Hand-over after the visit to a gearbox and castings supplier.

They need a CNC bridge coordinate measuring machine. First-off parts now wait days for an outside laboratory.

**Work**
- Measuring volume 850 mm across, 1000 mm deep, 600 mm high.
- Parts up to 1000 kg, 900 mm wide and 700 mm tall must stand under the bridge; only 600 mm of that height is measured.
- Length error at most 3 µm plus 4 µm per metre, to ISO 10360-2. The room holds 20 ± 2 °C.
- 250 mm/s on each axis, reached within a third of a second.
- The operator also steers the probe by hand at the table, and must be able to stop the machine there.

**Site**
- At most 1850 mm wide, 2200 mm deep, 3000 mm high and 3000 kg without the part.
- Table top no higher than 800 mm, for their hoist.
- Dry air is on hand: 0.5 to 0.7 MPa, 80 L/min to spare.

**Must fit**
- Their fixtures: M10 threads on a 200 x 300 mm grid.
- Their motorised indexing probe head: 0.7 kg with probe, plain shank 18 mm in diameter and 20 mm long.
- Our standard controller beside the machine: three servo channels at 48 V, 6 A peak, and RS-422 scale inputs.

**Safety**
- With the drives cut at full speed, the bridge stops within 50 mm.
- Nothing falls if power or air fails.
- A runaway axis must end softly.

**Business**
- 100 machines a year, works cost under €60,000.
- We build measuring machines. Tooling money for the whole product is €50,000, and only two of our fitters can finish surfaces to a micrometre.

The designer's answer:

**What moves, and what must stay still**

The first question is whether the part or the bridge travels. Full speed in a third of a second is 0.75 m/s². A sliding table would need 750 N for the 1000 kg part alone, and its bearings would settle differently under every part. A moving bridge with carriage and ram should weigh about 162 kg (estimate): 162 x 0.75 = 122 N, whatever lies on the table. So the bridge moves in Y, a carriage crosses it in X, and a ram drops in Z.

The table is granite, 1385 x 1800 x 300 mm, 2205 kg, with its top at 725 mm. It is bought lapped, because my two fitters can't finish a stone every few days. At 350 mm thick it would add about 370 kg to an estimated 2700 kg and break the mass limit. It stands on three mounts, so the floor can't twist it. With a 1000 kg part at the back of the measuring area, the single rear mount sees about 20 kN of its 25 kN. Two jacks stand 1 mm below the rear corners against tipping. Twenty-five bonded M10 inserts give the fixture grid.

**Guiding without friction**

Rolling guides would need no air, but their friction reverses with direction and twists the bridge. The site has dry air, so all ways run on flat air pads at 0.4 MPa with films of about 8 µm. There are 29 pads in four sizes, each tilting on a ball. Their feed grooves are only 0.010 to 0.015 mm deep, because deeper ones store air and the pad hammers.

One side guides the bridge: a granite rail of 175 x 70 x 1760 mm, bolted to the table. It overhangs the edge by 65 mm, which gives two preloading pads a face to pull against without a slot in the table. The flank pads stand 480 mm apart. The left leg rides on one pad and stays free sideways, so the beam can grow with heat.

Eleven preloading pads have a disc spring under the ball, which takes up variation in the ways' thickness. Most pads have a fine-thread adjuster. Six have fixed studs, where no key reaches after assembly.

**A beam light enough for the motor**

The beam is a 6063 extrusion, 130 x 190 mm with 12 mm walls, 1518 mm long, 29 kg. The same tube in steel would add 55 kg and lift the Y force to 163 N, above the drive's rating; solid granite is worse. With about 500 N of carriage at mid-span (1318 mm, I = 33.9 x 10⁶ mm⁴) it sags 10 µm. That repeats, so it goes into the error map.

Aluminium's price is heat: 23 µm/m·K x 0.85 m x 2 K = 39 µm. Sensors on table, beam and ram, reading to 0.1 K, let the controller correct this to about 2 µm. A socket takes another sensor on the part.

The ram axis lies 235 mm ahead of the beam's centre, so the carriage is a ring around the beam. The tower's overhang, about 71 N m, bears on pad rows 104 mm apart: 71 / 0.104 = 680 N on each pair.

Saddle, column, left leg and carriage are A356 sand castings. At 100 a year a pattern is affordable and a metal mould is not. They get 1.2° of draft and 3 mm of machining stock. Beam, ram and ram guide share the extrusion route; beam and ram are ground, hard anodised and lapped, which keeps the fitters' work to these bars and the pads. The carriage cover is two thermoformed ABS shells, and most other covers are sheet metal.

**One drive, used three times**

Ball screws would be stiffer, but three lengths of screw cost more, and their wobble reaches the slide. The cost aim decides for one belt drive on all axes: a 110 W, 48 V motor, an 8 to 1 toothed belt, then a 20-tooth AT5 pulley. The force is 0.36 x 8 x 0.9 / 0.0159 = 163 N, and I rate it at 160 N, 320 N peak. One motor turn is 12.5 mm, so 250 mm/s takes 1200 rpm of the motor's 3000. Belt stretch stays out of the reading, because each axis has a steel tape scale on the way itself, with a 0.1 µm read head.

**A ram that can't drop**

The ram is 80 mm square with 10 mm walls, 1020 mm long; at its lowest stop it still stands 60 mm above its guide. With head and cylinder it weighs about 10 kg. Unbalanced, it would take 98 N of the motor's 160 N all day and warm the tower. A counterweight would add another 10 kg to the carriage. So a sealless 32 mm air cylinder hangs inside the ram: 754 mm² x 0.13 MPa = 98 N. A floating joint keeps side load off the pads. The Z motor's spring brake holds 0.6 x 8 / 0.0159 = 300 N, three times the ram's weight.

**Running out of travel**

Past each end of travel a switch trips, then the slide meets a hydraulic buffer. The bridge carries 0.5 x 162 x 0.25² = 5 J. If the motor keeps pushing at 320 N over the 25 mm stroke, that adds 8 J, against a 20 J buffer. X and Z stay near 5 and 4 J. At the motor's full 3000 rpm, though, X would bring 10 + 3 + 2 = 15 J, the last 2 J from the spinning rotor, and Z 2 + 3 + 2 = 7 J. A 10 J buffer would be half overloaded in X, so both axes have one of 20 J. Over its 10 mm stroke, 15 J mean 1500 N, and 1500 x 23 / 533 = 65 MPa at the foot of the 8 mm bracket, about a quarter of what its aluminium bears. When the drives are cut, a relay shorts the Y and X motors so that they brake themselves.

**Cables, air and dirt**

Cables enter at the rear of the rail housing, follow a drag chain, climb inside the column and follow a second chain behind the beam. Both bend at 48 mm radius, six times the thickest cable. Each motor's power and encoder pairs share one shielded cable, kept apart from the scale signals. Six sizes of socket keep different plugs apart. The three motor sockets share one size, and swapped plugs would set the wrong axis moving, so each has its key at another angle to its poles: 0, 70 and 140°. A fabric band covers the rail; it stands still and passes through a slot under the column. A pendant on the table carries two joysticks, keys and the stop button.

**Building and servicing it**

Stand, table and rail come first, then the Y drive and the saddle with its pads. The carriage slides onto the beam before the beam is bolted to its legs. Ram guide, ram and balance follow, then the Z drive, tower and covers. Later, the rear cover comes off alone to reach the X drive, and two hatches open the Y drive.

**Check against the brief**

- Volume: met, 850 x 1000 x 600 mm, from 20 to 620 mm above the table; a part measured down to its foot stands on 20 mm rests.
- Length error: not shown yet. After laser mapping it is to be tested on calibrated lengths to ISO 10360-2, also at the far left and with 1000 kg on the table.
- Speed: met, 250 mm/s. Acceleration: 122 N on estimated mass and about 8 N for the rotor, of 160 N; whether the chains drag less than the 30 N left is to be tested.
- Part: 1000 kg met. Width met, 1048 mm between leg shoe and housing, once the reference sphere is unscrewed and the pendant and its lead are moved aside. Height met by the bridge, 778 mm under the chain tray; the raised stylus hangs lower, at 619 mm.
- Size: met, about 1640 x 1980 x 2675 mm. Mass: met by estimate, 2700 kg. Table height: met, 725 mm.
- Air: about 30 L/min for the pads (estimate) plus 26 while the ram rises, against 80; to be tested.
- Fixture grid: met, M10 at 200 x 300 mm. Head shank: met, an 18 mm bore through the 15 mm ram foot, with the hollow ram above it for the rest of the 20 mm. Controller: 48 V and RS-422 scale signals met; peak current to be tested.
- Hand steering and stop: met at the pendant.
- Bridge stop within 50 mm: about 35 mm estimated, to be tested.
- Nothing falls: met, by the brake; without air the pads settle and grip. Soft end: from 250 mm/s met in X and Z but not shown in Y; missed in Y and X at the motor's full 3000 rpm. In Y the bridge would arrive at 625 mm/s with 32 J, too much for its buffer, and the controller's speed limit, still to be tested, may be the very thing that has failed. With 8 J from the motor still pushing and about 2 J from its spinning rotor, the Y stop must take 42 J in all. A stronger buffer alone won't do. Over the same 25 mm it pushes with 1680 N, 48 mm beside the Y link's two M5 screws: 1680 x 48 / 24 = 3.4 kN across each, where their grip holds about 1 kN. Even from 250 mm/s, with the motor still pushing, 13 J make 520 N and 1.0 kN across each, so this joint has nothing in hand. It needs larger screws, set further apart; whether it then slips is to be tested. And with the carriage at the left, the bridge's centre of mass lies about 0.65 m from the buffer (estimate): 1280 x 0.65 / 0.48 = 1.7 kN on a flank pad that carries 0.6 kN on 5 µm. Before release, the stroke, buffers, brackets, link and guiding must be worked out together for this stop; the model still has the 20 J Y buffers on their old brackets. The X and Z buffers take the energy of the full 3000 rpm, 15 and 7 J against 20 J, but in X the bridge doesn't stay down. To stop the carriage's own 10 J within 10 mm takes 1000 N, about 1.1 m above the rail (estimate): 1000 x 1.1 / 1.32 = 0.8 kN of lift at the left leg, which bears only about 0.4 kN with the carriage at the right (estimate). So before release X needs a longer stroke too; 25 mm would bring the lift down to 0.3 kN. Whether the carriage's pads then keep off the beam is to be tested.
- Works cost: not costed. The shared drive, belts, sand patterns and bought stone serve it. Tooling: not costed either. Both must be costed before release, against €60,000 and €50,000.
- Fitters: not shown. Two of them must lap 800 faces of beams and rams and 2900 pads a year; their hours must be worked out, and the pads bought lapped if the hours run short.

The weak spots are my own trades. The raised stylus is only 619 mm above the table, so taller parts must be driven around. One 900 mm wide and 700 mm tall lets the head past only on the right, and only if it stands within about 40 mm of the leg shoe's path; whether that will do must be asked of the buyer. The Y drive and scale sit on one side: with the stylus at the far left, 1026 mm from the scale, one arc-second of yaw costs 5 µm. Touches must therefore be made at steady speed. The preloads also have little room: set a tenth harder, the two pads under the rail, now at 550 N, pass the 600 N that they carry on 5 µm of film; set harder still, the ram's pads and the high rear X pair drop below 5 µm too. A softer spring or a lower preload under the rail must be worked out before release.

design.py (build123d, millimetres) builds the pieces and their assembly, and ends with product, the parts list, where each made piece names the folder of its shop programs. Its other words: bodies: what moves as one, the first standing still; joins: how the copies of a body hold; joints: a tree, each at 0 in the pose drawn; stops: copies that meet at the end of a range; couples: gears, screws, belts and cables; cables: drawn only; order: each copy with the way it comes from, and how far; show: about six seconds of the product at work; carries: the load of its use; yearly: how many are made in a year; spec: the ratings, loads, sizes and flows of such a product; drives: what moves each axis; tools: tool points with their payload; tolerances: datums, sizes and fits that matter, by piece. Part 1 of 5:

FILE: design.py
"""Moving-bridge CNC coordinate measuring machine, 850 x 1000 x 600, on air bearings."""

import math

from build123d import *


UP, DOWN, RIGHT, LEFT, BACK, FRONT = (0, 0, 1), (0, 0, -1), (1, 0, 0), (-1, 0, 0), (0, 1, 0), (0, -1, 0)
BOTH = (-1, 1)
ON_BASE = (Align.CENTER, Align.CENTER, Align.MIN)
CUT = Mode.SUBTRACT

# ---------------------------------------------------------------- standard sizes
PITCH = {2: 0.4, 3: 0.5, 4: 0.7, 5: 0.8, 6: 1, 8: 1.25, 10: 1.5, 12: 1, 14: 1.5, 22: 1.5, 24: 3}  # M12, M14 and M22 are fine threads
TAP_DRILL = {3: 2.5, 4: 3.3, 5: 4.2, 6: 5, 8: 6.8, 10: 8.5, 12: 11, 14: 12.5, 24: 21}
CLEAR = {3: 3.4, 4: 4.5, 5: 5.5, 6: 6.6, 8: 9, 10: 11}
COUNTERBORE = {3: 6, 4: 8, 5: 10, 6: 11, 8: 15, 10: 18}
CAP_HEAD = {3: 5.5, 4: 7, 5: 8.5, 6: 10, 8: 13, 10: 16}
KEY = {3: 2.5, 4: 3, 5: 4, 6: 5, 8: 6, 10: 8}
THIN_NUT, NUT_M8, WASHER_M8 = {8: (13, 4), 12: (18, 6), 14: (21, 7), 24: (36, 12)}, (13, 6.8), (8.4, 16, 1.6)
CLINCH_HOLE, STANDOFF_HOLE = 5.4, {3: 4.2, 4: 7.1}
DOWEL, SMALL_DOWEL, LEAD_IN = (6, 20), (4, 12), 0.5  # ISO 2338
CSK_HEAD = 2.24  # ISO 10642 head, in thread diameters
DRILL_POINT, JOBBER_POINT = math.tan(math.radians(20)), math.tan(math.radians(31))  # points of 140 and 118 degrees
DRAFT = math.tan(math.radians(1.2))
STOCK = 3  # machining allowance on castings

# ---------------------------------------------------------------- travels of Y, X and Z
# Past each end of the measuring travel a switch trips, then the axis meets a buffer's rod, whose stroke ends on the buffer's nose.
# From 250 mm/s the drives brake in 17, 6 and 2 mm, short of the rods; an axis that coasts on is stopped with 210, 200 and 70 N.
TRAVELS = ((-485, 515), (-318, 532), (-600, 0))
TRIPS, OVERRUNS, STROKES = (2, 2, 1), (25, 14, 5), (25, 10, 10)
RANGES = [(low - more, high + more) for (low, high), more in zip(TRAVELS, OVERRUNS)]
HARD_ENDS = [(low - more, high + more) for (low, high), more in zip(RANGES, STROKES)]
A_RANGE, B_RANGE = (0, 105), (-180, 180)

# ---------------------------------------------------------------- table and stand
TABLE_W, TABLE_D, TABLE_T, TABLE_TOP = 1385, 1800, 300, 725
INSERT_D, INSERT_H, INSERT_M, INSERT_THREAD, INSERT_SUNK = 18, 32, 10, 20, 0.2
INSERT_XS, INSERT_YS = range(250, 1051, 200), range(350, 1551, 300)
POST_TUBE, RAIL_TUBE, TUBE_WALL, TUBE_CORNER = 150, 100, 5, 10
STAND_INSET, STAND_RAIL_Z, STAND_FOOT_Z, STAND_TOP, STAND_PLATE_T, VENT_D = 168, 210, 38, 365, 25, 6
JACK_M, JACK_LENGTH, JACK_FLATS, JACK_HEAD_H, JACK_PIVOT_D, JACK_PIVOT_H = 24, 70, 36, 15, 16, 4
ISOLATOR_D, ISOLATOR_H, ISOLATOR_SEAT, JACK_CLEAR = 130, 24, 2, 1
FOOT_D, FOOT_H, FOOT_STEM = 120, 20, 110

# ---------------------------------------------------------------- air bearings: heights count from the way
FILM, PAD_T, PORT_W, PORT_M, PORT_THREAD, PORT_SHORT = 0.008, 19, 6, 5, 6, 0.5
RAIL_PAD, LARGE_PAD, MEDIUM_PAD, SMALL_PAD = 110, 80, 60, 38
ORIFICE_D, JEWEL_D, JEWEL_L, JEWEL_SUNK, JEWEL_HOLE, PORT_FLAT = 0.2, 2.5, 3, 0.05, 2.55, 1
FEED_RING, FEED_WIDTH = {RAIL_PAD: 72, LARGE_PAD: 52, MEDIUM_PAD: 39, SMALL_PAD: 25}, 1
FEED_DEPTH = {RAIL_PAD: 0.015, LARGE_PAD: 0.015, MEDIUM_PAD: 0.015, SMALL_PAD: 0.01}  # deeper grooves would store air, and the pad would hammer
CUP_D, CUP_W, SEAT_D, KEEPER, KEEPER_W, KEEPER_PLAY = 12.7, 12, 6.4, (7, 14, 2), 16, 0.2
DISC_D, DISC_BORE = 12.5, 6.2  # DIN 2093
DISCS = {"Large": (0.7, 1, 0.78), "Medium": (0.7, 1, 0.85), "Front": (0.7, 1, 0.9), "Small": (0.5, 0.85, 0.75)}  # thickness, free and fitted height: 760, 550, 380 and 160 N on the ball in the bore
BALL_D, NECK_D, NECK_L, NECK_BEHIND = 8, 6.4, 3, 0.6
ADJUSTER_M, ADJUSTER_THREAD_W, ADJUSTER_END_W, ADJUSTER_KEY, KEY_DEPTH = 12, 22, 50, 6, 6
STUD_W, STUD_HEAD, STUD_RELIEF_D = 39, (18, 8), 10.6
BALL_W = CUP_W - SEAT_D / 2 + BALL_D / 2 * math.sqrt(2) + FILM
WALL_W, SEAT_W, SPOT_D, WAY_LEAD_IN = 22, 38, 26, 1
TEE_REACH, TEE_HALF, PAD_TUBE, MAIN_TUBE = 15, 9, 4, 6

# ---------------------------------------------------------------- Y rail and saddle, from the saddle's middle on the rail's top
BRIDGE_Y, RAIL_H, RAIL_X, RAIL_END, RAIL_BOLT_X = 880, 70, (-110, 65), 20, -65
SADDLE_HALF, SADDLE_W, SADDLE_TOP, RIB_T, RIB_TOP, SADDLE_NOTCH = 290, 166, 42, 16, 93, (20, 100)
INNER_WALL_Z, LIP_X, LIP_T, NOTCH_X, NOTCH_R = -60, (12.5, 107), 18, 136, 10
Y_PAD_Y, Y_TOP_PAD_X, Y_UNDER_PAD_X, Y_SCALE_X, Y_STOP_Z, Y_FEED_X, Y_LEAD_Y = 240, 5, 34, -95, -160, 40, 270
LIP_TOP = -RAIL_H - WALL_W
LIP_Z = LIP_TOP - LIP_T
BASE_T, BASE_WINDOW = 12, (80, 190)

# ---------------------------------------------------------------- guideway housing
HOUSING_X, HOUSING_D, HOUSING_TOP = (1190, 1565), 1900, 910
OPENING_X = (1246, 1527)  # its left edge stands 8 off the cast column
SHEET, BEND_R, LAP, WALL_T = 1.5, 1.5, 0.2, 3
HATCH, HATCH_YS, HATCH_Z = (400, 290), (330, 1600), -75
FRONT_CAP_D, REAR_CAP_D, REAR_BOX_D, HOUSING_FLOOR_X = 58, 40, 98, 1345
BLOCK_YS, BLOCK = (150, 900, 1650), (16, 40, 20)
BAND_HALF, BAND_T, BAND_Z, BAND_BRACKET_T, BAND_BRACKET_D, BAND_STRIP = 146, 1, 88, 4, 110, (20, 2)

# ---------------------------------------------------------------- bridge
BEAM_Y, BEAM_Z, BEAM_L, BEAM_D, BEAM_H, BEAM_WALL = 955, 1675, 1518, 130, 190, 12
BEAM_BOLT_XS, BEAM_BOLT_Y, X_SCALE_Y, BEAM_WAY_D = (30, 104, 1310, 1460), 34, 55, 20
COLUMN_REAR, COLUMN_HALF, COLUMN_FOOT_D, COLUMN_TOP_D, COLUMN_CORNER = 1150, 131, 540, 306, 20
COLUMN_WALL, FLANGE_T = 8, 14
COLUMN_WINDOW, COLUMN_WINDOW_Z = (130, 240), 340
COLUMN_OPENINGS = ((85, -470, -70), (45, -260, -35))  # half width, front, rear: in the foot, in the top
COLUMN_WEB, COLUMN_FIXTURE_YS = 24, (-235, -160, -85)  # across the foot's opening; its holes bolt the column down for milling
LEG_X, LEG_FRONT, LEG_HALF, LEG_CORNER, LEG_WALL, LEG_PARTING = 67, 838, 61, 15, 7, 100
LEG_ROWS = ((0, 120), (200, 120), (640, 150), (700, 185), (745, 250))  # height, depth
LEG_WINDOW, LEG_WINDOW_Z = (50, 90), 95
LEG_OPENINGS = ((28, 22, 104), (22, 40, 200))
SHOE_X, SHOE_Y, SHOE_H, SHOE_LIFT, SHOE_PAD_Y, SHOE_CORNER, EDGE = (-71, 75), (-38, 150), 37, 4, 42, 12, 3
GUARD_W, GUARD_D, GUARD_H, GUARD_WALL = 68, 120, 116, 10
COVER_T, COVER_R, COVER_TOP, COVER_LOW, COVER_REAR, REAR_COVER_LOW = 2, 2, 175, -113, 225, -170
FRONT_COVER = ((-109, COVER_TOP), (-123, COVER_TOP), (-133, 88), (-133, -23), (-123, COVER_LOW))
SLOT_REAR, TRAY_FRONT, TRAY_X, TRAY_NOTCH_YS, TRAY_RIM, TRAY_GAP = -60, 120, (140, 1245), (140, 202), 40, 0.5
VENT, VENT_X, VENT_ZS = (6, 80), 1450, range(30, 121, 15)  # over the X motor
END_CAP_T, GROOVE_DEPTH, GROOVE_PLAY = 8, 3, 0.4

# ---------------------------------------------------------------- carriage, from the beam's centre line
RAM_X, RAM_Y = 582, 720
CARRIAGE_HALF, X_PAD_X, X_PAD_Z, ARM_Z, ARM_TOP, RING_HOLE_Y = 125, 110, 52, 179, 197, 22
SKIRT_HALF, SKIRT_Z = 105, -88  # the lower part passes the tops of leg and column
FIXTURE_X, FIXTURE_Y, FIXTURE_D, FIXTURE_SUNK = 75, -40, 14, 6  # holes that bolt the casting down for milling
RING_Y, RING_Z = BEAM_D / 2 + SEAT_W, BEAM_H / 2 + SEAT_W
RING_X = X_PAD_X - LARGE_PAD / 2 - TEE_REACH
DECK_T, DECK_HALF, DECK_REAR, DECK_SLOT = 8, 175, 132, (-138, -73, 56, 24)
HOOD_HALF, HOOD_FRONT, HOOD_DEPTH, HOOD_LOW, HOOD_SHOULDER, HOOD_TOP, HOOD_RIDGE = 193, -97, 116, 180, 428, 478, 122
HOOD_T, HOOD_SIDE_T, HOOD_CORNER, HOOD_EDGE, HOOD_DRAFT, HOOD_GAP, HOOD_WINDOW = 3, 3, 25, 12, 3, 1.6, (130, 415)
HOOD_POST_W, HOOD_POST_H, HOOD_POST_X = 16, 205, 163

# ---------------------------------------------------------------- ram guide, tower and ram, from the guide's lower end
GUIDE_Z, GUIDE_H, GUIDE_HALF, Z_PAD_LEVELS, Z_PAD_X, GUIDE_BOLT_X = 1540, 340, 79, (60, 285), 20, 50
DRIVER_HOLE = 14  # in the guide's front wall, for its screws and their driver
ANGLE, ANGLE_T, ANGLE_R = 50, 8, 4
POST_Z, TOWER_TOP, TOWER_HEAD_T, TOWER_HEAD_SKIN, TOWER_REAR, POST_CABLE_XS, POST_CABLE_Z = 200, 1135, 13, 5, 134, (117, 100), 730
TOWER_HALF, TOWER_APEX, TOWER_CORNER_Y, TOWER_CORNER_R, TOWER_LOW_REAR, TOWER_STEP, LID_T = 134, -119, -90, 6, 92, 316, 2
SPACER_L, PANEL_Z = TOWER_HALF - GUIDE_HALF, 565
RAM_Z, RAM_L, RAM_HALF, RAM_WALL, RAM_BOLT, RAM_FOOT_T, RAM_CAP_T, Z_SCALE_Y = 1535, 1020, 40, 10, 33, 15, 20, -28
RAM_EAR, RAM_LEAD, RAM_SENSOR_LEAD, RAM_SENSOR_Z = (-130, -18, 16.5), (21, -21), (25, -6), 670
BORE_D, BARREL_D, CYLINDER_STROKE, CYLINDER_HEAD, CYLINDER_NOSE, CYLINDER_END, CYLINDER_TURN = 32, 36, 640, (38, 24), (22, 30), 6, 45
ROD_D, ROD_THREAD, ROD_SEAT, PISTON_H, AIR_GAP = 8, 20, 12, 20, 0.03
JOINT_D, JOINT_H, JOINT_STUD, JOINT_GRIP, JOINT_HOLE, JOINT_WELL = 21, 32, 13, 4, 10, 24
SHANK_D, SHANK_L, HEAD_W, HEAD_H, SWIVEL_D, PIVOT_DROP, KNUCKLE_R, KNUCKLE_W = 18, 20, 62, 79, 55, 26, 20, 24
NOSE, PROBE_D, PROBE_L, STYLUS_L, RUBY_D = 22, 13, 38, 10, 2

# ---------------------------------------------------------------- drive unit, along its shaft from the plate's back
MOTOR_TEETH, WHEEL_TEETH, FINE_PITCH, PULLEY_TEETH, BELT_PITCH = 16, 128, 3, 20, 5
BELT_W, BELT_T, BELT_Z, FINE_W, FINE_Z, CORD = 16, 1.5, 53, 9, -11.5, 0.6
MOTOR_AT, MOTOR_W, MOTOR_BOLT, MOTOR_PILOT, MOTOR_SHAFT, MOTOR_L, BRAKE_L, ENCODER_L, ADJUST = 131.5, 54, 21, 22, 7, 95, 32, 20, 4
PLATE_X, PLATE_HALF, PLATE_T, PILLAR_D, PILLAR_L, PILLAR_XS, PILLAR_Y = (-35, 175), 60, 10, 14, 26, (62, 160), 52
HOUSING_OD, HOUSING_Z, HOUSING_PCD, RECESS, LIP_BORE = 44, 40, 36, 2, 24
BEARING_D, BEARING_RACE_D, BEARING_OD, BEARING_W, BEARING_ZS, END_PLAY = 12, 17.2, 28, 8, (8, 30), 0.2  # 6001
SHAFT_Z, COLLAR_D, FLAT, WHEEL_HUB_Z, PULLEY_HUB_Z = (-24, 71), 15, 0.5, -20.5, 67
TENSIONER, TENSIONER_SLOTS, LUG, LUG_AT, LUG_BOLT = ((-13, 54), 30, 10), (22, 42), (12, 30, 14), 66, 6.5
MOTOR_FLANGE_T, NUT_PLATE, NUT_PLATE_T, NUT_PLATE_BORE, PULLEY_FLANGE = 9, 52, 4, 26, 2
IDLER_POST_D, IDLER_HALF = 26, 12
KEY_W, KEY_L, KEY_ZS, KEY_FLOOR, HUB_D, HUB_SCREW_L = 4, 14, (-15.5, 62.5), 3.5, 26, 5  # DIN 6885 A
CLAMP_L, CLAMP_W, CLAMP_T, CLAMP_CAP_T, CLAMP_BOLT, LINK_BOLT, CHANNEL = 35, 32, 5, 4, 12, 8, (16.4, 1.4)
CLAMP_TEETH, TOOTH_TIP, TOOTH_H, TOOTH_FLANK = 7, 2.5, 1.2, 25  # AT5
X_LINK_L, Y_LINK_Y, Y_LINK, Y_LINK_FOOT, Z_LINK_W, Z_LINK_T, Z_LINK_BOLTS = 30, -30, (40, 32, 72), (20, 42), 20, 6, (52, 72)
Y_DRIVE_Y, Y_BELT, X_DRIVE_X, X_DRIVE_Z, X_BELT, Z_DRIVE_Z, Z_BELT, Z_CLAMP_Z = 1600, 2800, 1340, -15, 2700, 405, 1500, 1057
Z_BRACKET, Z_BRACKET_Y = (45, 130), (50, 172)
RATIO = WHEEL_TEETH / MOTOR_TEETH
PULLEY_R = PULLEY_TEETH * BELT_PITCH / (2 * math.pi)
TIP_R = PULLEY_R - CORD
WHEEL_R, PINION_R = WHEEL_TEETH * FINE_PITCH / (2 * math.pi), MOTOR_TEETH * FINE_PITCH / (2 * math.pi)
BELT_BACK = TIP_R + BELT_T
BELT_RISE = PILLAR_L + BELT_Z
IDLER_POST_L = BELT_RISE - IDLER_HALF - TENSIONER[2]

# ---------------------------------------------------------------- scales, stops, air and cables
SCALE_W, SCALE_T, READ_HEAD, READ_AT, READ_BOLTS, RIDE = 8, 0.2, (36, 14, 14), 23, (14, 32), 1.2
READ_BRACKET, READ_BRACKET_T, READ_BRACKET_W = 40, 5, (5, 36)
STOP_W, STOP_PITCH, STOP_BOLT = 31, 13, 32
BUFFER_M, BUFFER_ROD, BUFFER_LS, BUFFER_NOSES = 14, 6, (95, 60, 60), (14, 28, 14)
SWITCH_X, SWITCH_W, SWITCH_H, SWITCH_BOLT, SWITCH_SUNK, SWITCH_GAP, X_SWITCH_Y, Z_SWITCH_X = (-9, 21), 18, 10, (15, 4.5), 3.2, 2.5, -54, -119
VANE, VANE_T, VANE_W, VANE_BOLT = 25, 3, 24, (6, 18.5)
THERMOMETER, Y_THERMOMETER, X_THERMOMETER = (20, 10, 5), (900, -235), (1120, 34)
MANIFOLD_HALF, MANIFOLD_Y, MANIFOLD_H, MANIFOLD_BOLT, PORT_PITCH, FITTING_L = 55, (-9, 19), 16, (22, 12), 45, 14
CHAIN_W, CHAIN_H, CHAIN_R, CHAIN_WALL, CHAIN_LINK, CHAIN_SPARE, CHAIN_END_T, ARM_T, ARM_W = 54, 20, 48, 3, 30, 40, 5, 3, 40
Y_CHAIN_X, X_CHAIN_Y, CHAIN_AT = 141, 188, -40
CHAIN_TOP = 2 * CHAIN_R + CHAIN_H
BOARD_T, INTERFACE_BOARD, PENDANT_BOARD, BOARD_INSET, BOARD_LIFT = 1.6, (170, 110), (120, 70), 5, 10
INTERFACE_POSTS = ((2, 44), (2, -34))
JUNCTION_BOARD, JUNCTION_SPACER, CABLE_HOLE, LEAD_HOLE = (100, 60), (3.2, 6, 5), 10, 5

# ---------------------------------------------------------------- pendant and reference sphere
PENDANT_AT, PENDANT_TURN, PENDANT_LID, PENDANT_BASE, PENDANT_FOOT, PENDANT_POST = (753, 280), 5.5, (345, 245, 28), (321, 221, 38), 3, 55
KEYPAD, STICK_AT, STICK_HOLE, STOP_BUTTON_AT, STOP_HOLE = (190, 190, 1), (128, -45), 25, (128, 75), 16
SPHERE_AT, SPHERE_D, SPHERE_Z, SPHERE_BASE, SPHERE_POST = (1050, 650), 25, 138, (72, 16), (32, 100)


# ================================================================ places
def frame(origin, z=UP, x=None):
    return Location(Plane(origin, x_dir=x, z_dir=z))


def seats(base, normal, points):
    """Where screws bear: z points out of the face."""
    return [base * frame(p, normal) for p in points]


def within(place, many):
    return [place.inverse() * s for s in many]


def sunk(many, depth):
    return [s * Pos(0, 0, -depth) for s in many]


def each(places, many):
    return [p * s for p in places for s in many]


FLIP = Rot(180, 0, 0)
TABLE = Pos(0, 0, TABLE_TOP)
SADDLE = Pos(TABLE_W, BRIDGE_Y, TABLE_TOP + RAIL_H)
COLUMN_Z = TABLE_TOP + RAIL_H + RIB_TOP + BASE_T
COLUMN = Pos(TABLE_W, COLUMN_REAR, COLUMN_Z)
COLUMN_H = BEAM_Z - BEAM_H / 2 - COLUMN_Z
LEG = Pos(LEG_X, LEG_FRONT, TABLE_TOP + SHOE_LIFT + SHOE_H)
LEG_H = BEAM_Z - BEAM_H / 2 - LEG.position.Z
BEAM = Pos(0, BEAM_Y, BEAM_Z)
CARRIAGE = Pos(RAM_X, BEAM_Y, BEAM_Z)
TOWER = Pos(RAM_X, RAM_Y, GUIDE_Z)
RAM = Pos(RAM_X, RAM_Y, RAM_Z)
HEAD = RAM * Pos(0, 0, -RAM_FOOT_T)
PIVOT = HEAD * Pos(0, 0, -HEAD_H - PIVOT_DROP)
PENDANT = TABLE * Pos(*PENDANT_AT) * Rot(0, 0, PENDANT_TURN)
SPHERE = TABLE * Pos(*SPHERE_AT)

# stand
STAND_XS, STAND_YS = (STAND_INSET, TABLE_W - STAND_INSET), (STAND_INSET, TABLE_D - STAND_INSET)
CORNERS = [(x, y) for y in STAND_YS for x in STAND_XS]
REAR_POST = (TABLE_W / 2, STAND_YS[1])
STAND_LEG_L = STAND_TOP - STAND_FOOT_Z - 2 * STAND_PLATE_T
STAND_POST_L = STAND_TOP - STAND_PLATE_T - STAND_RAIL_Z - POST_TUBE / 2
CROSS_RAIL_L, LONG_RAIL_L = STAND_XS[1] - STAND_XS[0] - POST_TUBE, STAND_YS[1] - STAND_YS[0] - POST_TUBE
TOP_PLATES = [Pos(x, y, STAND_TOP - STAND_PLATE_T) for x, y in (*CORNERS, REAR_POST)]
FOOT_PLATES = [Pos(x, y, STAND_FOOT_Z) for x, y in CORNERS]
ISOLATORS = [Pos(x, y, TABLE_TOP - TABLE_T - ISOLATOR_H) for x, y in (*CORNERS[:2], REAR_POST)]
JACKS = [p * Pos(0, 0, ISOLATOR_SEAT - JACK_HEAD_H) for p in ISOLATORS] + [Pos(x, y, TABLE_TOP - TABLE_T - JACK_CLEAR - JACK_HEAD_H) for x, y in CORNERS[2:]]
INSERTS = seats(TABLE, UP, [(x, y, -INSERT_SUNK) for y in INSERT_YS for x in INSERT_XS])

# air pads: z leaves the way, x is the side of the air inlet
RAIL_Y = (RAIL_END - BRIDGE_Y, TABLE_D - RAIL_END - BRIDGE_Y)
Y_RING_Y = Y_PAD_Y - MEDIUM_PAD / 2 - TEE_REACH
Y_TOP_PADS = [SADDLE * frame((Y_TOP_PAD_X, s * (Y_RING_Y + TEE_REACH + RAIL_PAD / 2), 0), UP, (0, -s, 0)) for s in BOTH]
Y_LEFT_PADS = [SADDLE * frame((RAIL_X[0], s * Y_PAD_Y, -RAIL_H / 2), LEFT, (0, -s, 0)) for s in BOTH]
Y_RIGHT_PADS = [SADDLE * frame((RAIL_X[1], s * Y_PAD_Y, -RAIL_H / 2), RIGHT, (0, -s, 0)) for s in BOTH]
Y_UNDER_PADS = [SADDLE * frame((Y_UNDER_PAD_X, s * Y_PAD_Y, -RAIL_H), DOWN, (0, -s, 0)) for s in BOTH]
LEG_PAD = LEG * frame((0, SHOE_PAD_Y, -SHOE_H - SHOE_LIFT), UP, BACK)
# the tower's overhang, 71 N m, bears on the low front pair and the high rear pair; the sprung pads across from them preload them
X_LOW_FRONT_PADS = [CARRIAGE * frame((s * X_PAD_X, -BEAM_D / 2, -X_PAD_Z), FRONT, (-s, 0, 0)) for s in BOTH]
X_HIGH_FRONT_PADS = [CARRIAGE * frame((s * (RING_X + TEE_REACH + MEDIUM_PAD / 2), -BEAM_D / 2, X_PAD_Z), FRONT, (-s, 0, 0)) for s in BOTH]
X_HIGH_REAR_PADS = [CARRIAGE * frame((s * X_PAD_X, BEAM_D / 2, X_PAD_Z), BACK, (-s, 0, 0)) for s in BOTH]
X_TOP_PADS = [CARRIAGE * frame((s * X_PAD_X, 0, BEAM_H / 2), UP, (-s, 0, 0)) for s in BOTH]
X_SINGLE_PADS = [CARRIAGE * frame((0, BEAM_D / 2, -X_PAD_Z), BACK, RIGHT), CARRIAGE * frame((0, 0, -BEAM_H / 2), DOWN, LEFT)]
X_LARGE_PADS = X_LOW_FRONT_PADS + X_HIGH_REAR_PADS + X_TOP_PADS + X_SINGLE_PADS
X_PADS = X_LARGE_PADS + X_HIGH_FRONT_PADS
Z_LOW_PADS = [TOWER * frame(p, n, UP) for p, n in (((-RAM_HALF, 0, Z_PAD_LEVELS[0]), LEFT), ((RAM_HALF, 0, Z_PAD_LEVELS[0]), RIGHT), *(((s * Z_PAD_X, k * RAM_HALF, Z_PAD_LEVELS[0]), (0, k, 0)) for k in BOTH for s in (1, -1)))]
Z_HIGH_PADS = [TOWER * frame((n[0] * RAM_HALF, n[1] * RAM_HALF, Z_PAD_LEVELS[1]), n, DOWN) for n in (LEFT, FRONT, RIGHT, BACK)]
Z_PADS = Z_LOW_PADS + Z_HIGH_PADS
Z_FRONT_PADS, Z_REAR_PADS, Z_RIGHT_PADS = Z_LOW_PADS[2:4] + Z_HIGH_PADS[1:2], Z_LOW_PADS[4:] + Z_HIGH_PADS[3:], [Z_LOW_PADS[1], Z_HIGH_PADS[2]]
PADS_OF = {RAIL_PAD: Y_TOP_PADS, LARGE_PAD: [LEG_PAD] + X_LARGE_PADS, MEDIUM_PAD: Y_LEFT_PADS + Y_RIGHT_PADS + Y_UNDER_PADS + X_HIGH_FRONT_PADS, SMALL_PAD: Z_PADS}
PADS, PAD_SIZES = [p for pads in PADS_OF.values() for p in pads], [d for d, pads in PADS_OF.items() for _ in pads]
# Where no key can reach once the way is in, a pad stands on a stud that is tightened home on the bench; all others have an adjuster and a lock nut.
# Each preloading pad has a disc spring under its ball, which takes up what the way's thickness varies.
STUD_PADS = Y_TOP_PADS + [LEG_PAD] + Z_REAR_PADS
SPRUNG_PADS = {"Large": X_SINGLE_PADS, "Medium": Y_UNDER_PADS, "Front": X_HIGH_FRONT_PADS, "Small": Z_FRONT_PADS + Z_RIGHT_PADS}


def among(place, places):
    """Where a place stands in a list: one number, or none."""
    return [k for k, p in enumerate(places) if p is place]


def pad_size(pad):
    return PAD_SIZES[among(pad, PADS)[0]]


def lock_seats(pads):
    """The faces that the lock nuts and the studs' heads bear on."""
    return [p * Pos(0, 0, STUD_W if among(p, STUD_PADS + Z_PADS) else WALL_W + LIP_T if among(p, Y_UNDER_PADS) else SEAT_W) for p in pads]


def spring_lift(pad):
    """How much further out a ball lies in a disc spring's bore than in the cone."""
    heights = [DISCS[kind][2] for kind, pads in SPRUNG_PADS.items() if among(pad, pads)]
    return CUP_W + FILM + heights[0] + math.sqrt(BALL_D ** 2 - DISC_BORE ** 2) / 2 - BALL_W if heights else 0


ADJUSTED_PADS = [p for p in PADS if not among(p, STUD_PADS)]
ADJUSTERS = [p * Pos(0, 0, spring_lift(p)) for p in ADJUSTED_PADS]


def inlet(pad, toward=None):
    """The fitting in a pad's inlet: z out of the pad, x along the tube."""
    p = Plane(pad)
    return frame(p.from_local_coords((pad_size(pad) / 2 - PORT_FLAT, 0, PORT_W + FILM)), p.x_dir, toward or p.y_dir)


# the last pad on each tube takes an elbow, the others a tee
LAST_PADS = [(LEG_PAD, UP), *((p, UP) for p in Y_LEFT_PADS), *((p, DOWN) for p in X_HIGH_REAR_PADS), (Z_LOW_PADS[5], RIGHT), (Z_HIGH_PADS[3], RIGHT)]
ELBOW_PADS = [p for p, _ in LAST_PADS]
TEE_PADS = [p for p in PADS if not among(p, ELBOW_PADS)]

# drive units: z along the shaft, x toward the motor
Y_DRIVE_Z = LIP_Z - Y_LINK[2] - CLAMP_T - BELT_BACK
Z_DRIVE_Y = RAM_HALF + Z_LINK_T + CLAMP_T + BELT_BACK
DRIVES = [SADDLE * frame((PILLAR_L, Y_DRIVE_Y - BRIDGE_Y, Y_DRIVE_Z), RIGHT, BACK), BEAM * frame((X_DRIVE_X, BEAM_D / 2 + PILLAR_L, X_DRIVE_Z), BACK, RIGHT), TOWER * frame((BELT_Z, Z_DRIVE_Y, Z_DRIVE_Z), LEFT, BACK)]
Y_SPAN, X_SPAN, Z_SPAN = ((length - PULLEY_TEETH * BELT_PITCH) / 2 for length in (Y_BELT, X_BELT, Z_BELT))
# idlers: on the face that carries the tensioner, x toward the drive
IDLERS = [SADDLE * frame((0, Y_DRIVE_Y - BRIDGE_Y - Y_SPAN, Y_DRIVE_Z), RIGHT, BACK), BEAM * frame((X_DRIVE_X - X_SPAN, BEAM_D / 2, X_DRIVE_Z), BACK, RIGHT), TOWER * frame((BELT_RISE, Z_DRIVE_Y, Z_DRIVE_Z + Z_SPAN), LEFT, DOWN)]
# belt clamps: on the belt's back, z toward the link, x along the belt
CLAMPS = [SADDLE * frame((BELT_RISE, Y_LINK_Y, Y_DRIVE_Z + BELT_BACK), UP, FRONT), CARRIAGE * frame((0, BEAM_D / 2 + BELT_RISE, X_DRIVE_Z + BELT_BACK), UP, RIGHT), TOWER * frame((0, Z_DRIVE_Y - BELT_BACK, Z_CLAMP_Z), FRONT, DOWN)]
LINKS = [c * Pos(0, 0, CLAMP_T) for c in CLAMPS]
MOTOR = Pos(MOTOR_AT, 0, PLATE_T)
HERE = Location()
PILLAR_SCREWS = seats(HERE, UP, [(x, s * PILLAR_Y, PLATE_T) for x in PILLAR_XS for s in BOTH])
HOUSING_SCREWS = [p * frame((0, 0, 0), DOWN) for p in PolarLocations(HOUSING_PCD / 2, 3, 180).locations]
MOTOR_SCREWS = seats(HERE, UP, [(MOTOR_AT + a * MOTOR_BOLT, b * MOTOR_BOLT, PLATE_T + MOTOR_FLANGE_T) for a in BOTH for b in BOTH])
MOTOR_NUT = Pos(MOTOR_AT, 0, -NUT_PLATE_T)
SET_SCREW_L = 6
KEYS = [frame((0, KEY_FLOOR, z), BACK, UP) for z in KEY_ZS]
SET_SCREWS = seats(HERE, BACK, [(0, KEY_FLOOR + KEY_W + HUB_SCREW_L, z) for z in (WHEEL_HUB_Z, PULLEY_HUB_Z)])
PINION_SCREW = frame((MOTOR_AT, MOTOR_SHAFT / 2 - FLAT + SET_SCREW_L, -1), BACK)
TENSIONER_SCREWS = seats(HERE, UP, [(x, 0, TENSIONER[2]) for x in TENSIONER_SLOTS])
LUG_SCREWS = seats(HERE, UP, [(LUG_AT, s * LUG_BOLT, LUG[2]) for s in BOTH])
TENSION_SCREW_L = 25
TENSION_SCREW = frame((TENSIONER[0][1] + TENSION_SCREW_L, 0, TENSIONER[2] / 2), RIGHT)
IDLER_SCREW = Pos(0, 0, BELT_RISE + IDLER_HALF)
CLAMP_SCREWS = seats(HERE, DOWN, [(a * CLAMP_BOLT, b * CLAMP_BOLT, -CHANNEL[1] - CLAMP_CAP_T) for a in BOTH for b in BOTH])
LINK_SCREWS = seats(HERE, DOWN, [(s * LINK_BOLT, 0, 0) for s in BOTH])
Y_LINK_SCREWS = seats(LINKS[0], UP, [(s * 12, 0, Y_LINK[2] + LIP_T) for s in BOTH])
Z_LINK_SCREWS = seats(LINKS[2], DOWN, [(x, 0, 0) for x in Z_LINK_BOLTS])
X_LINK_HEEL = SEAT_W - BELT_RISE
X_LINK_SCREWS = seats(LINKS[1], BACK, [(0, X_LINK_HEEL + ANGLE_T, z) for z in (22, 40)])
Z_BRACKET_AT = TOWER * Pos(BELT_RISE, Z_DRIVE_Y, GUIDE_H)
Z_BRACKET_SCREWS = seats(Z_BRACKET_AT, UP, [(30, y, ANGLE_T) for y in (Z_BRACKET_Y[0] + 35, Z_BRACKET_Y[1] - 15)])

# stops and read heads: on the way, x away from the moving member
RAM_TOP = RAM_Z + RAM_L - GUIDE_Z
POST_FRONT = GUIDE_HALF - ANGLE
Z_STOP_X = -GUIDE_HALF - ANGLE / 2
EAR_Z = RAM_TOP + RAM_CAP_T / 2
STOPS = [
    *(SADDLE * frame((0, Y_LINK_Y + s * (Y_LINK[0] / 2 + BUFFER_NOSES[0]) + end, Y_STOP_Z), RIGHT, (0, s, 0)) for s, end in zip(BOTH, HARD_ENDS[0])),
    *(CARRIAGE * frame((s * (CARRIAGE_HALF + BUFFER_NOSES[1]) + end, 0, BEAM_H / 2), UP, (s, 0, 0)) for s, end in zip(BOTH, HARD_ENDS[1])),
    *(TOWER * frame((Z_STOP_X, POST_FRONT, EAR_Z + s * (RAM_CAP_T / 2 + BUFFER_NOSES[2]) + end), FRONT, (0, 0, s)) for s, end in zip(BOTH, HARD_ENDS[2])),
]
STOP_SCREWS = seats(HERE, UP, [(STOP_BOLT, s * STOP_PITCH, ANGLE_T) for s in BOTH])
BUFFER_HOLE, BUFFER_NUT = frame((0, 0, STOP_W), LEFT), frame((ANGLE_T, 0, STOP_W), RIGHT)
BUFFERS = [stop * BUFFER_HOLE * Pos(0, 0, BUFFER_NOSES[k // 2]) for k, stop in enumerate(STOPS)]
# limit switches: under the middle of the coil, x toward the lead; the saddle's lip, a vane and the ram cap's ear pass over them
SWITCHES = [
    *(SADDLE * frame((0, s * (SADDLE_HALF + TRIPS[0]) + end, LIP_TOP - LIP_T / 2), RIGHT, way) for s, end, way in zip(BOTH, TRAVELS[0], (DOWN, BACK))),
    *(CARRIAGE * frame((s * (CARRIAGE_HALF + VANE + TRIPS[1]) + end, X_SWITCH_Y, BEAM_H / 2), UP, (s, 0, 0)) for s, end in zip(BOTH, TRAVELS[1])),
    *(TOWER * frame((Z_SWITCH_X, POST_FRONT, EAR_Z + s * (RAM_CAP_T / 2 + TRIPS[2]) + end), FRONT, RIGHT) for s, end in zip(BOTH, TRAVELS[2])),
]
SWITCH_GRIP = SWITCH_H - SWITCH_SUNK
SWITCH_SCREWS = seats(HERE, UP, [(SWITCH_BOLT[0], s * SWITCH_BOLT[1], SWITCH_GRIP) for s in BOTH])
VANES = [CARRIAGE * frame((s * CARRIAGE_HALF, X_SWITCH_Y, BEAM_H / 2 + SWITCH_H + SWITCH_GAP), UP, (s, 0, 0)) for s in BOTH]
VANE_SCREWS = seats(HERE, RIGHT, [(VANE_T, s * VANE_BOLT[0], VANE_BOLT[1]) for s in BOTH])
# temperature sensors for the three scales: on the granite, in the beam and in the ram, x toward the lead
THERMOMETERS = [TABLE * frame((TABLE_W, *Y_THERMOMETER), RIGHT, BACK), BEAM * frame((*X_THERMOMETER, BEAM_H / 2 - BEAM_WALL), DOWN, RIGHT), RAM * frame((RAM_HALF - RAM_WALL, RAM_SENSOR_LEAD[1], RAM_SENSOR_Z), LEFT, UP)]
READERS = [SADDLE * frame((Y_SCALE_X, SADDLE_HALF, 0), UP, BACK), CARRIAGE * frame((CARRIAGE_HALF, X_SCALE_Y, BEAM_H / 2), UP, RIGHT), TOWER * frame((-RAM_HALF, Z_SCALE_Y, GUIDE_H), LEFT, UP)]
READ_Y = READ_HEAD[1] / 2
READ_BRACKET_SCREWS = seats(HERE, RIGHT, [(READ_BRACKET_T, READ_Y + y, 30) for y in (14, 30)])
READ_HEAD_SCREWS = seats(HERE, FRONT, [(x, -READ_Y, RIDE + 9) for x in READ_BOLTS])
SCALE_SPARE = 15
Y_SCALE_L, X_SCALE_L, Z_SCALE_L = (b - a + 2 * SCALE_SPARE for a, b in HARD_ENDS)
SCALES = [r * Pos(READ_AT + way * (a + b) / 2, 0, 0) for r, way, (a, b) in zip(READERS, (1, 1, -1), HARD_ENDS)]

# rail, saddle and bridge
RAIL_SCREW_SUNK = 30
RAIL_SCREWS = seats(SADDLE, UP, [(RAIL_BOLT_X, y - BRIDGE_Y, -RAIL_SCREW_SUNK) for y in range(150, TABLE_D, 300)])
LIP_SCREWS = seats(SADDLE, DOWN, [(RAIL_X[1] + WALL_W + 10, y, LIP_Z) for y in (-260, -130, 130, 260)])
BASE_SCREWS = seats(SADDLE, UP, [(s * (SADDLE_W - RIB_T / 2 - 1), y, RIB_TOP + BASE_T) for s in BOTH for y in (-250, -130, 130, 250)])
COLUMN_SCREWS = seats(COLUMN, DOWN, [(s * 102, y, -BASE_T) for s in BOTH for y in (-495, -290, -50)])
BEAM_SCREWS = seats(BEAM, UP, [(x, s * BEAM_BOLT_Y, BEAM_WALL - BEAM_H / 2) for x in BEAM_BOLT_XS for s in BOTH])
SHOE_SCREWS = seats(LEG, DOWN, [(s * 46, y, 7 - SHOE_H) for s in BOTH for y in (15, 105)])
GUARD = LEG * Pos(SHOE_X[0], 0, 0)
GUARD_SCREWS = seats(GUARD, LEFT, [(7 - GUARD_W, y, -SHOE_H / 2) for y in (35, 85)])
COLUMN_DOOR, LEG_DOOR = COLUMN * frame((0, 0, COLUMN_WINDOW_Z), BACK, LEFT), LEG * frame((0, LEG_ROWS[0][1], LEG_WINDOW_Z), BACK, LEFT)
DOOR_LAP = 16
COLUMN_DOOR_SCREWS = seats(COLUMN_DOOR, UP, [(a * (COLUMN_WINDOW[0] + DOOR_LAP) / 2, b * (COLUMN_WINDOW[1] - DOOR_LAP) / 2, SHEET) for a in BOTH for b in BOTH])
LEG_DOOR_SCREWS = seats(LEG_DOOR, UP, [(0, b * (LEG_WINDOW[1] + DOOR_LAP) / 2, SHEET) for b in BOTH])
END_CAP_SCREWS = [s for x, n in ((-END_CAP_T, LEFT), (BEAM_L + END_CAP_T, RIGHT)) for s in seats(BEAM, n, [(x, a * (BEAM_D / 2 - 8), b * (BEAM_H / 2 - 8)) for a in BOTH for b in BOTH])]
REAR_COVER_SCREWS = [s for x in (-END_CAP_T / 2, BEAM_L + END_CAP_T / 2) for s in seats(BEAM, BACK, [(x, COVER_REAR, z) for z in (-130, 130)]) + seats(BEAM, UP, [(x, y, COVER_TOP) for y in (-30, 170)])]
TRAY_Z = REAR_COVER_LOW + COVER_T
TRAY_SCREWS = seats(BEAM, DOWN, [(x, y, REAR_COVER_LOW) for x, y in ((-END_CAP_T / 2, 160), (-END_CAP_T / 2, 211), (BEAM_L + END_CAP_T / 2, 211))])

# housing
WALL_IN = SHEET + LAP
WALL_X, WALL_TOP = (HOUSING_X[0] + WALL_IN, HOUSING_X[1] - WALL_IN), HOUSING_TOP - TABLE_TOP - WALL_IN
WALL_Y = (SHEET + BEND_R, HOUSING_D - SHEET - BEND_R)
BLOCKS = [TABLE * Pos(WALL_X[0] + WALL_T, y, 0) for y in BLOCK_YS]
BLOCK_SCREW, WALL_SCREW = frame((BLOCK[0] / 2, -8, BLOCK[2])), frame((-WALL_T, 10, 12), LEFT)
FLOOR_SCREWS = seats(TABLE, DOWN, [(HOUSING_FLOOR_X + 15, y, -TABLE_T - WALL_T) for y in range(100, TABLE_D, 400)])
FRONT_CAP_SCREWS, REAR_CAP_SCREWS = (seats(TABLE, LEFT, [(HOUSING_X[0], y, z) for z in (30, 150)]) + seats(TABLE, RIGHT, [(HOUSING_X[1], y, z) for z in (-260, 150)]) for y in (FRONT_CAP_D / 2, HOUSING_D - REAR_CAP_D / 2))
HATCHES = [TABLE * frame((WALL_X[1], y, HATCH_Z), RIGHT, BACK) for y in HATCH_YS]  # the tensioner's and the drive's
HATCH_SCREWS = seats(HERE, UP, [(a * (HATCH[0] - DOOR_LAP) / 2, b * (HATCH[1] + DOOR_LAP) / 2, SHEET) for a in (-1, 0, 1) for b in BOTH])
BAND_BRACKETS = [SADDLE * Pos(0, RAIL_Y[0] - BAND_BRACKET_T, 0), SADDLE * Pos(0, RAIL_Y[1], 0)]
BAND_HOLES = [(x, -RAIL_H / 2) for x in (-85, 40)]
BAND_BRACKET_SCREWS = seats(BAND_BRACKETS[0], FRONT, [(x, 0, z) for x, z in BAND_HOLES]) + seats(BAND_BRACKETS[1], BACK, [(x, BAND_BRACKET_T, z) for x, z in BAND_HOLES])
STRIP_YS = (22, BAND_BRACKET_D - BAND_STRIP[0] / 2)
BAND_STRIPS = [b * Pos(0, y, BAND_Z + BAND_T) for b, y in zip(BAND_BRACKETS, STRIP_YS)]
STRIP_SCREWS = seats(HERE, UP, [(x, 0, BAND_STRIP[1]) for x in (-120, 0, 120)])
PANEL = TABLE * frame((0, HOUSING_D, 0), BACK, LEFT)  # the rear cap's outer face; its x runs to the left
# each kind of socket has its own shell, and each motor's its own key, so that no plug fits another's: thread, places
SOCKET_ROWS = {
    "Y motor": (20, ((1430, -255),)), "X motor": (20, ((1530, -255),)), "Z motor": (20, ((1480, -255),)), "control": (24, ((1430, -145),)), "scale": (27, ((1430, -200),)),
    "head": (22, ((1530, -200),)), "pendant": (16, ((1230, -260),)), "workpiece": (12, ((1280, -260),)),
}
SOCKET_DS = {kind: d for kind, (d, _) in SOCKET_ROWS.items()}
SOCKET_KEYS = {"Y motor": 0, "X motor": 70, "Z motor": 140}  # the key's angle to the poles
SOCKETS = {kind: [PANEL * Pos(-x, z, 0) for x, z in places] for kind, (_, places) in SOCKET_ROWS.items()}
GLANDS = [PANEL * Pos(-x, z, 0) for x, z in ((1530, -145), (1480, -145))]  # air; valve and pressure switch
AIR_UNIT = PANEL * Pos(-1330, 80, 0)
AIR_UNIT_SCREWS = seats(AIR_UNIT, UP, [(s * 50, 38, 3) for s in BOTH])
INTERFACE = TABLE * frame((1290, HOUSING_D - BOARD_LIFT, -160), FRONT, RIGHT)


def board_holes(size):
    """One in each corner; the interface board has two more, which take the push of its plugs."""
    corners = [Pos(a * (size[0] / 2 - BOARD_INSET), b * (size[1] / 2 - BOARD_INSET), 0) for a in BOTH for b in BOTH]
    return corners + [Pos(*post) for post in INTERFACE_POSTS if size == INTERFACE_BOARD]


# cable chains: under the moving end, x along the travel and away from the loop
Y_CHAIN = SADDLE * frame((Y_CHAIN_X, CHAIN_AT, -RAIL_H - TABLE_T), UP, BACK)
X_CHAIN = CARRIAGE * Pos(CHAIN_AT, X_CHAIN_Y, TRAY_Z)
CHAINS = [Y_CHAIN, X_CHAIN]
CHAIN_END_SCREWS = seats(HERE, UP, [(0, s * 12, CHAIN_TOP + CHAIN_END_T + ARM_T) for s in BOTH])
Y_ARM_REACH, X_ARM_REACH = Y_CHAIN_X - LIP_X[1], X_CHAIN_Y - RING_Y
Y_ARM_TOP, X_ARM_TOP = LIP_TOP + RAIL_H + TABLE_T, CHAIN_TOP + 45
Y_ARM_SCREWS = seats(Y_CHAIN, FRONT, [(s * 11, Y_ARM_REACH - ARM_T, Y_ARM_TOP - LIP_T / 2) for s in BOTH])
X_ARM_SCREWS = seats(X_CHAIN, BACK, [(s * 11, ARM_T - X_ARM_REACH, X_ARM_TOP - 12) for s in BOTH])


def chain_ends(travel):
    """Along the chain: its fixed end, and the centre of its loop."""
    middle, stroke = sum(travel) / 2, travel[1] - travel[0]
    return middle + ARM_W / 2, middle / 2 - stroke / 4 - CHAIN_SPARE


CHAIN_SCREWS = [s for c, travel, t in zip(CHAINS, HARD_ENDS, (WALL_T, COVER_T)) for s in seats(c, DOWN, [(chain_ends(travel)[0] - 15, k * 12, -t) for k in BOTH])]

# carriage and tower
DECK = CARRIAGE * Pos(0, 0, ARM_TOP)
ARM_FRONT = RAM_Y + GUIDE_HALF - BEAM_Y
GUIDE_IN = RAM_HALF + WALL_W
GUIDE_SCREWS = seats(CARRIAGE, FRONT, [(s * GUIDE_BOLT_X, RAM_Y + GUIDE_IN - BEAM_Y, z) for z in (8 - RING_Z, ARM_TOP - 8) for s in BOTH])
DECK_SCREWS = seats(DECK, UP, [(x, -96, DECK_T) for x in (-96, -32, 32, 96)])
POST_SCREWS = [s for k in BOTH for s in seats(TOWER, (k, 0, 0), [(k * (GUIDE_HALF + ANGLE_T), 54, z) for z in (POST_Z + 20, POST_Z + 60, GUIDE_H - 40)])]
TOWER_HEAD = TOWER * Pos(0, 0, TOWER_TOP - TOWER_HEAD_T)
TOWER_HEAD_SCREWS = seats(TOWER_HEAD, UP, [(s * x, y, TOWER_HEAD_T - 5) for s in BOTH for x, y in ((GUIDE_HALF + 20, POST_FRONT + ANGLE_T / 2), (GUIDE_HALF + ANGLE_T / 2, GUIDE_HALF - 8))])
# the rod joint's stud floats in its hole, and is tightened with the ram raised
ROD_JOINT = TOWER_HEAD * Pos(0, 0, -JOINT_H)
ROD_NUT = ROD_JOINT * Pos(0, 0, -THIN_NUT[ROD_D][1])  # locks the rod in its joint
HANGER_WASHER = TOWER_HEAD * Pos(0, 0, JOINT_GRIP)
HANGER_NUT = HANGER_WASHER * Pos(0, 0, WASHER_M8[2])
# long screws through both walls bolt the carriage down for milling, their heads sunk in the rear and the top
CARRIAGE_FIXTURE = [seats(HERE, BACK, [(s * FIXTURE_X, RING_Y, 0) for s in BOTH]), seats(HERE, UP, [(s * FIXTURE_X, FIXTURE_Y, RING_Z) for s in BOTH])]
SIDE_SPACERS = [s for k in BOTH for s in seats(TOWER, (k, 0, 0), [(k * GUIDE_HALF, -50, z) for z in (25, GUIDE_H - 25)])]
REAR_SPACERS = seats(TOWER, BACK, [(k * (GUIDE_HALF + ANGLE_T / 2), GUIDE_HALF, PANEL_Z + 90) for k in BOTH])
HEAD_EDGE_Z = TOWER_TOP - TOWER_HEAD_T / 2
SIDE_EDGE_SCREWS = [s for k in BOTH for s in seats(TOWER, (k, 0, 0), [(k * (TOWER_HALF + SHEET), y, HEAD_EDGE_Z) for y in (-50, 105)])]
REAR_EDGE_SCREWS = seats(TOWER, BACK, [(k * 100, TOWER_REAR + SHEET, HEAD_EDGE_Z) for k in BOTH])
RAM_COVER_SCREWS = sunk(SIDE_SPACERS, -SPACER_L - SHEET) + SIDE_EDGE_SCREWS
PANEL_SCREWS = sunk(REAR_SPACERS, -SPACER_L - SHEET) + REAR_EDGE_SCREWS
LID_SCREWS = seats(TOWER, DOWN, [(a * (GUIDE_HALF + GUIDE_IN) / 2, b * 40, -LID_T) for a in BOTH for b in BOTH])
HOOD_SEAM = HOOD_FRONT + HOOD_DEPTH
HOODS = [CARRIAGE * frame((0, HOOD_SEAM, HOOD_LOW), FRONT, RIGHT), CARRIAGE * frame((0, HOOD_SEAM, HOOD_LOW), BACK, LEFT)]
HOOD_SCREWS = seats(HERE, UP, [(s * 155, ARM_TOP + DECK_T / 2 - HOOD_LOW, HOOD_DEPTH) for s in BOTH])
HOOD_POSTS = [DECK * Pos(s * HOOD_POST_X, DECK_REAR - HOOD_POST_W / 2, DECK_T) for s in BOTH]
HOOD_POST_SCREW, HOOD_TOP_SCREW = frame((0, 0, -DECK_T), DOWN), frame((0, HOOD_POST_W / 2 + HOOD_T, HOOD_POST_H - 10), BACK)
RAM_FOOT_SCREWS = seats(RAM, DOWN, [(a * RAM_BOLT, b * RAM_BOLT, 6 - RAM_FOOT_T) for a in BOTH for b in BOTH])
RAM_CAP = RAM * Pos(0, 0, RAM_L)
CYLINDER = RAM_CAP * Rot(0, 0, CYLINDER_TURN)
CYLINDER_PORT = frame((BARREL_D / 2, 0, -CYLINDER_HEAD[1] / 2), RIGHT, UP)
CYLINDER_FEED = CYLINDER * Pos(BARREL_D / 2 + TEE_REACH + PORT_FLAT, 0, RAM_CAP_T)

PISTON_TOP = HARD_ENDS[2][0] - CYLINDER_HEAD[1] - (CYLINDER_STROKE - HARD_ENDS[2][1] + HARD_ENDS[2][0]) / 2
ROD_TOP = ROD_JOINT.position.Z + ROD_SEAT - RAM_CAP.position.Z
RAM_CAP_SCREWS = seats(RAM_CAP, UP, [(a * RAM_BOLT, b * RAM_BOLT, RAM_CAP_T - 6) for a in BOTH for b in BOTH])
SHANK_SCREW_L = 30
SHANK_SCREW = HEAD * frame((0, SHANK_D / 2 + SHANK_SCREW_L, RAM_FOOT_T / 2), BACK)

# dowels: on the joint's face, pressed into the piece under z
SADDLE_DOWELS = seats(SADDLE, UP, [(s * (SADDLE_W - RIB_T / 2 - 1), s * 190, RIB_TOP) for s in BOTH])
LIP_DOWELS = seats(SADDLE, DOWN, [(RAIL_X[1] + WALL_W + 10, s * 195, LIP_TOP) for s in BOTH])
COLUMN_DOWELS = seats(COLUMN, DOWN, [(-102, -400, 0), (102, -110, 0)])
BEAM_DOWELS = seats(BEAM, UP, [(x, 0, -BEAM_H / 2) for x in BEAM_BOLT_XS])
SHOE_DOWELS = seats(LEG, UP, [(s * 46, 60, 0) for s in BOTH])
GUIDE_DOWELS = seats(CARRIAGE, FRONT, [(0, ARM_FRONT, z) for z in (8 - RING_Z, ARM_TOP - 8)])
RAM_DOWELS = [end * Pos(s * (RAM_HALF - RAM_WALL / 2), 0, 0) for end in (RAM * FLIP, RAM_CAP) for s in BOTH]
DOWELS = {"Saddle": SADDLE_DOWELS + LIP_DOWELS, "Column": COLUMN_DOWELS + BEAM_DOWELS[2:], "Left leg": BEAM_DOWELS[:2], "Leg shoe": SHOE_DOWELS, "Carriage": GUIDE_DOWELS}

# air: a manifold on the saddle's lip, on the carriage and on the deck
MANIFOLDS = [SADDLE * frame((Y_FEED_X, 50, LIP_Z), DOWN, FRONT), CARRIAGE * Pos(0, 80, RING_Z), DECK * Pos(-15, 95, DECK_T)]
MANIFOLD_SCREWS = seats(HERE, UP, [(s * MANIFOLD_BOLT[0], MANIFOLD_BOLT[1], MANIFOLD_H) for s in BOTH])
END_PORTS = [frame((s * MANIFOLD_HALF, 0, MANIFOLD_H / 2), (s, 0, 0)) for s in BOTH]
SIDE_PORTS = seats(HERE, FRONT, [(x, MANIFOLD_Y[0], MANIFOLD_H / 2) for x in (-PORT_PITCH, 0, PORT_PITCH)])
PAD_FITTINGS = [*each(MANIFOLDS[:1], END_PORTS + SIDE_PORTS[:1]), *each(MANIFOLDS[1:2], SIDE_PORTS[::2]), *each(MANIFOLDS[2:], SIDE_PORTS[:2] + END_PORTS[1:])]
MAIN_FITTINGS = [*each(MANIFOLDS[:1], SIDE_PORTS[1:]), *each(MANIFOLDS[1:2], END_PORTS), MANIFOLDS[2] * END_PORTS[0]]
PLUGS = [MANIFOLDS[1] * SIDE_PORTS[1], MANIFOLDS[2] * SIDE_PORTS[2]]
REGULATOR = DECK * Pos(135, 95, DECK_T)
REGULATOR_SCREWS = seats(REGULATOR, UP, [(0, s * 26, 4) for s in BOTH])
JUNCTIONS = [BEAM * Pos(1398, 0, BEAM_H / 2 + JUNCTION_SPACER[2]), DECK * frame((-140, 30, DECK_T + JUNCTION_SPACER[2]), UP, BACK)]
JUNCTION_FEET = sunk(board_holes(JUNCTION_BOARD), JUNCTION_SPACER[2])
GROMMETS = seats(TOWER, FRONT, [(x, POST_FRONT, POST_CABLE_Z) for x in POST_CABLE_XS]) + [RAM_CAP * Pos(*RAM_LEAD, RAM_CAP_T), CYLINDER_FEED]

# pendant
PENDANT_TOP = PENDANT_FOOT + SHEET + PENDANT_POST
PENDANT_POSTS = [Pos(a * 85, b * 88, 0) for a in BOTH for b in BOTH]
PENDANT_FEET = [Pos(a * 140, b * 92, PENDANT_FOOT) for a in BOTH for b in BOTH]
PENDANT_PCB = Pos(0, 0, PENDANT_FOOT + BOARD_LIFT)
PENDANT_GLAND = frame((PENDANT_BASE[0] / 2, 10, PENDANT_FOOT + 15), RIGHT)
STICKS = [Pos(s * STICK_AT[0], STICK_AT[1], PENDANT_TOP) for s in BOTH]
KEYPAD_SLOT = (0, 70, 40, 6)  # passes the tail's 14-way socket


# ================================================================ features
def block(x, y, z, mode=Mode.ADD):
    with Locations((sum(x) / 2, sum(y) / 2, sum(z) / 2)):
        Box(abs(x[1] - x[0]), abs(y[1] - y[0]), abs(z[1] - z[0]), mode=mode)


def pin(d, z0, z1, at=(HERE,), mode=Mode.ADD):
    with Locations(*sunk(at, -z0)):
        Cylinder(d / 2, z1 - z0, align=ON_BASE, mode=mode)


def outline(points, radius=0):
    """A closed outline; a third number is that corner's radius."""
    with BuildSketch() as sketch:
        Polygon(*[p[:2] for p in points], align=None)
        for p in points:
            if r := (p[2] if len(p) > 2 else radius):
                fillet(sketch.vertices().sort_by_distance((p[0], p[1], 0))[0], r)
    return sketch.sketch


def oblong(x, y, radius=0):
    return outline([(x[0], y[0]), (x[1], y[0]), (x[1], y[1]), (x[0], y[1])], radius)


def span(half):
    return -half, half


def prism(sketch, ends, plane=Plane.XY, mode=Mode.ADD):
    extrude(plane.offset(ends[0]) * sketch, ends[1] - ends[0], dir=plane.z_dir, mode=mode)


def hexagon(across, z0, z1, mode=Mode.ADD):
    r = across / math.sqrt(3)
    prism(outline([(r * math.cos(k * math.pi / 3), r * math.sin(k * math.pi / 3)) for k in range(6)]), (z0, z1), mode=mode)


def turned(profile, mode=Mode.ADD):
    """Revolves (radius, z) corners about z."""
    revolve(Plane.XZ * outline(profile), Axis.Z, mode=mode)


def sleeve(d, bore, z0, z1, edge=0.5):
    r = d / 2
    return [(bore / 2, z0), (r - edge, z0), (r, z0 + edge), (r, z1 - edge), (r - edge, z1), (bore / 2, z1)]


def holes(at, profile):
    with BuildPart() as cutter:
        turned([(0, profile[0][1]), *profile] + ([(0, profile[-1][1])] if profile[-1][0] else []))
    with Locations(*at):
        add(cutter.part, mode=CUT)


def through(at, d, depth, above=0):
    holes(at, [(d / 2, above), (d / 2, -depth)])


def drilled(at, d, depth, point=DRILL_POINT):
    holes(at, [(d / 2, 0), (d / 2, -depth), (0, -depth - d / 2 * point)])


def tapped(at, m, depth):
    """A blind thread, drilled three pitches deeper."""
    core, deep = TAP_DRILL[m] / 2, depth + 3 * PITCH[m]
    holes(at, [(m / 2, 0), (m / 2, -depth), (core, -depth), (core, -deep), (0, -deep - core * DRILL_POINT)])
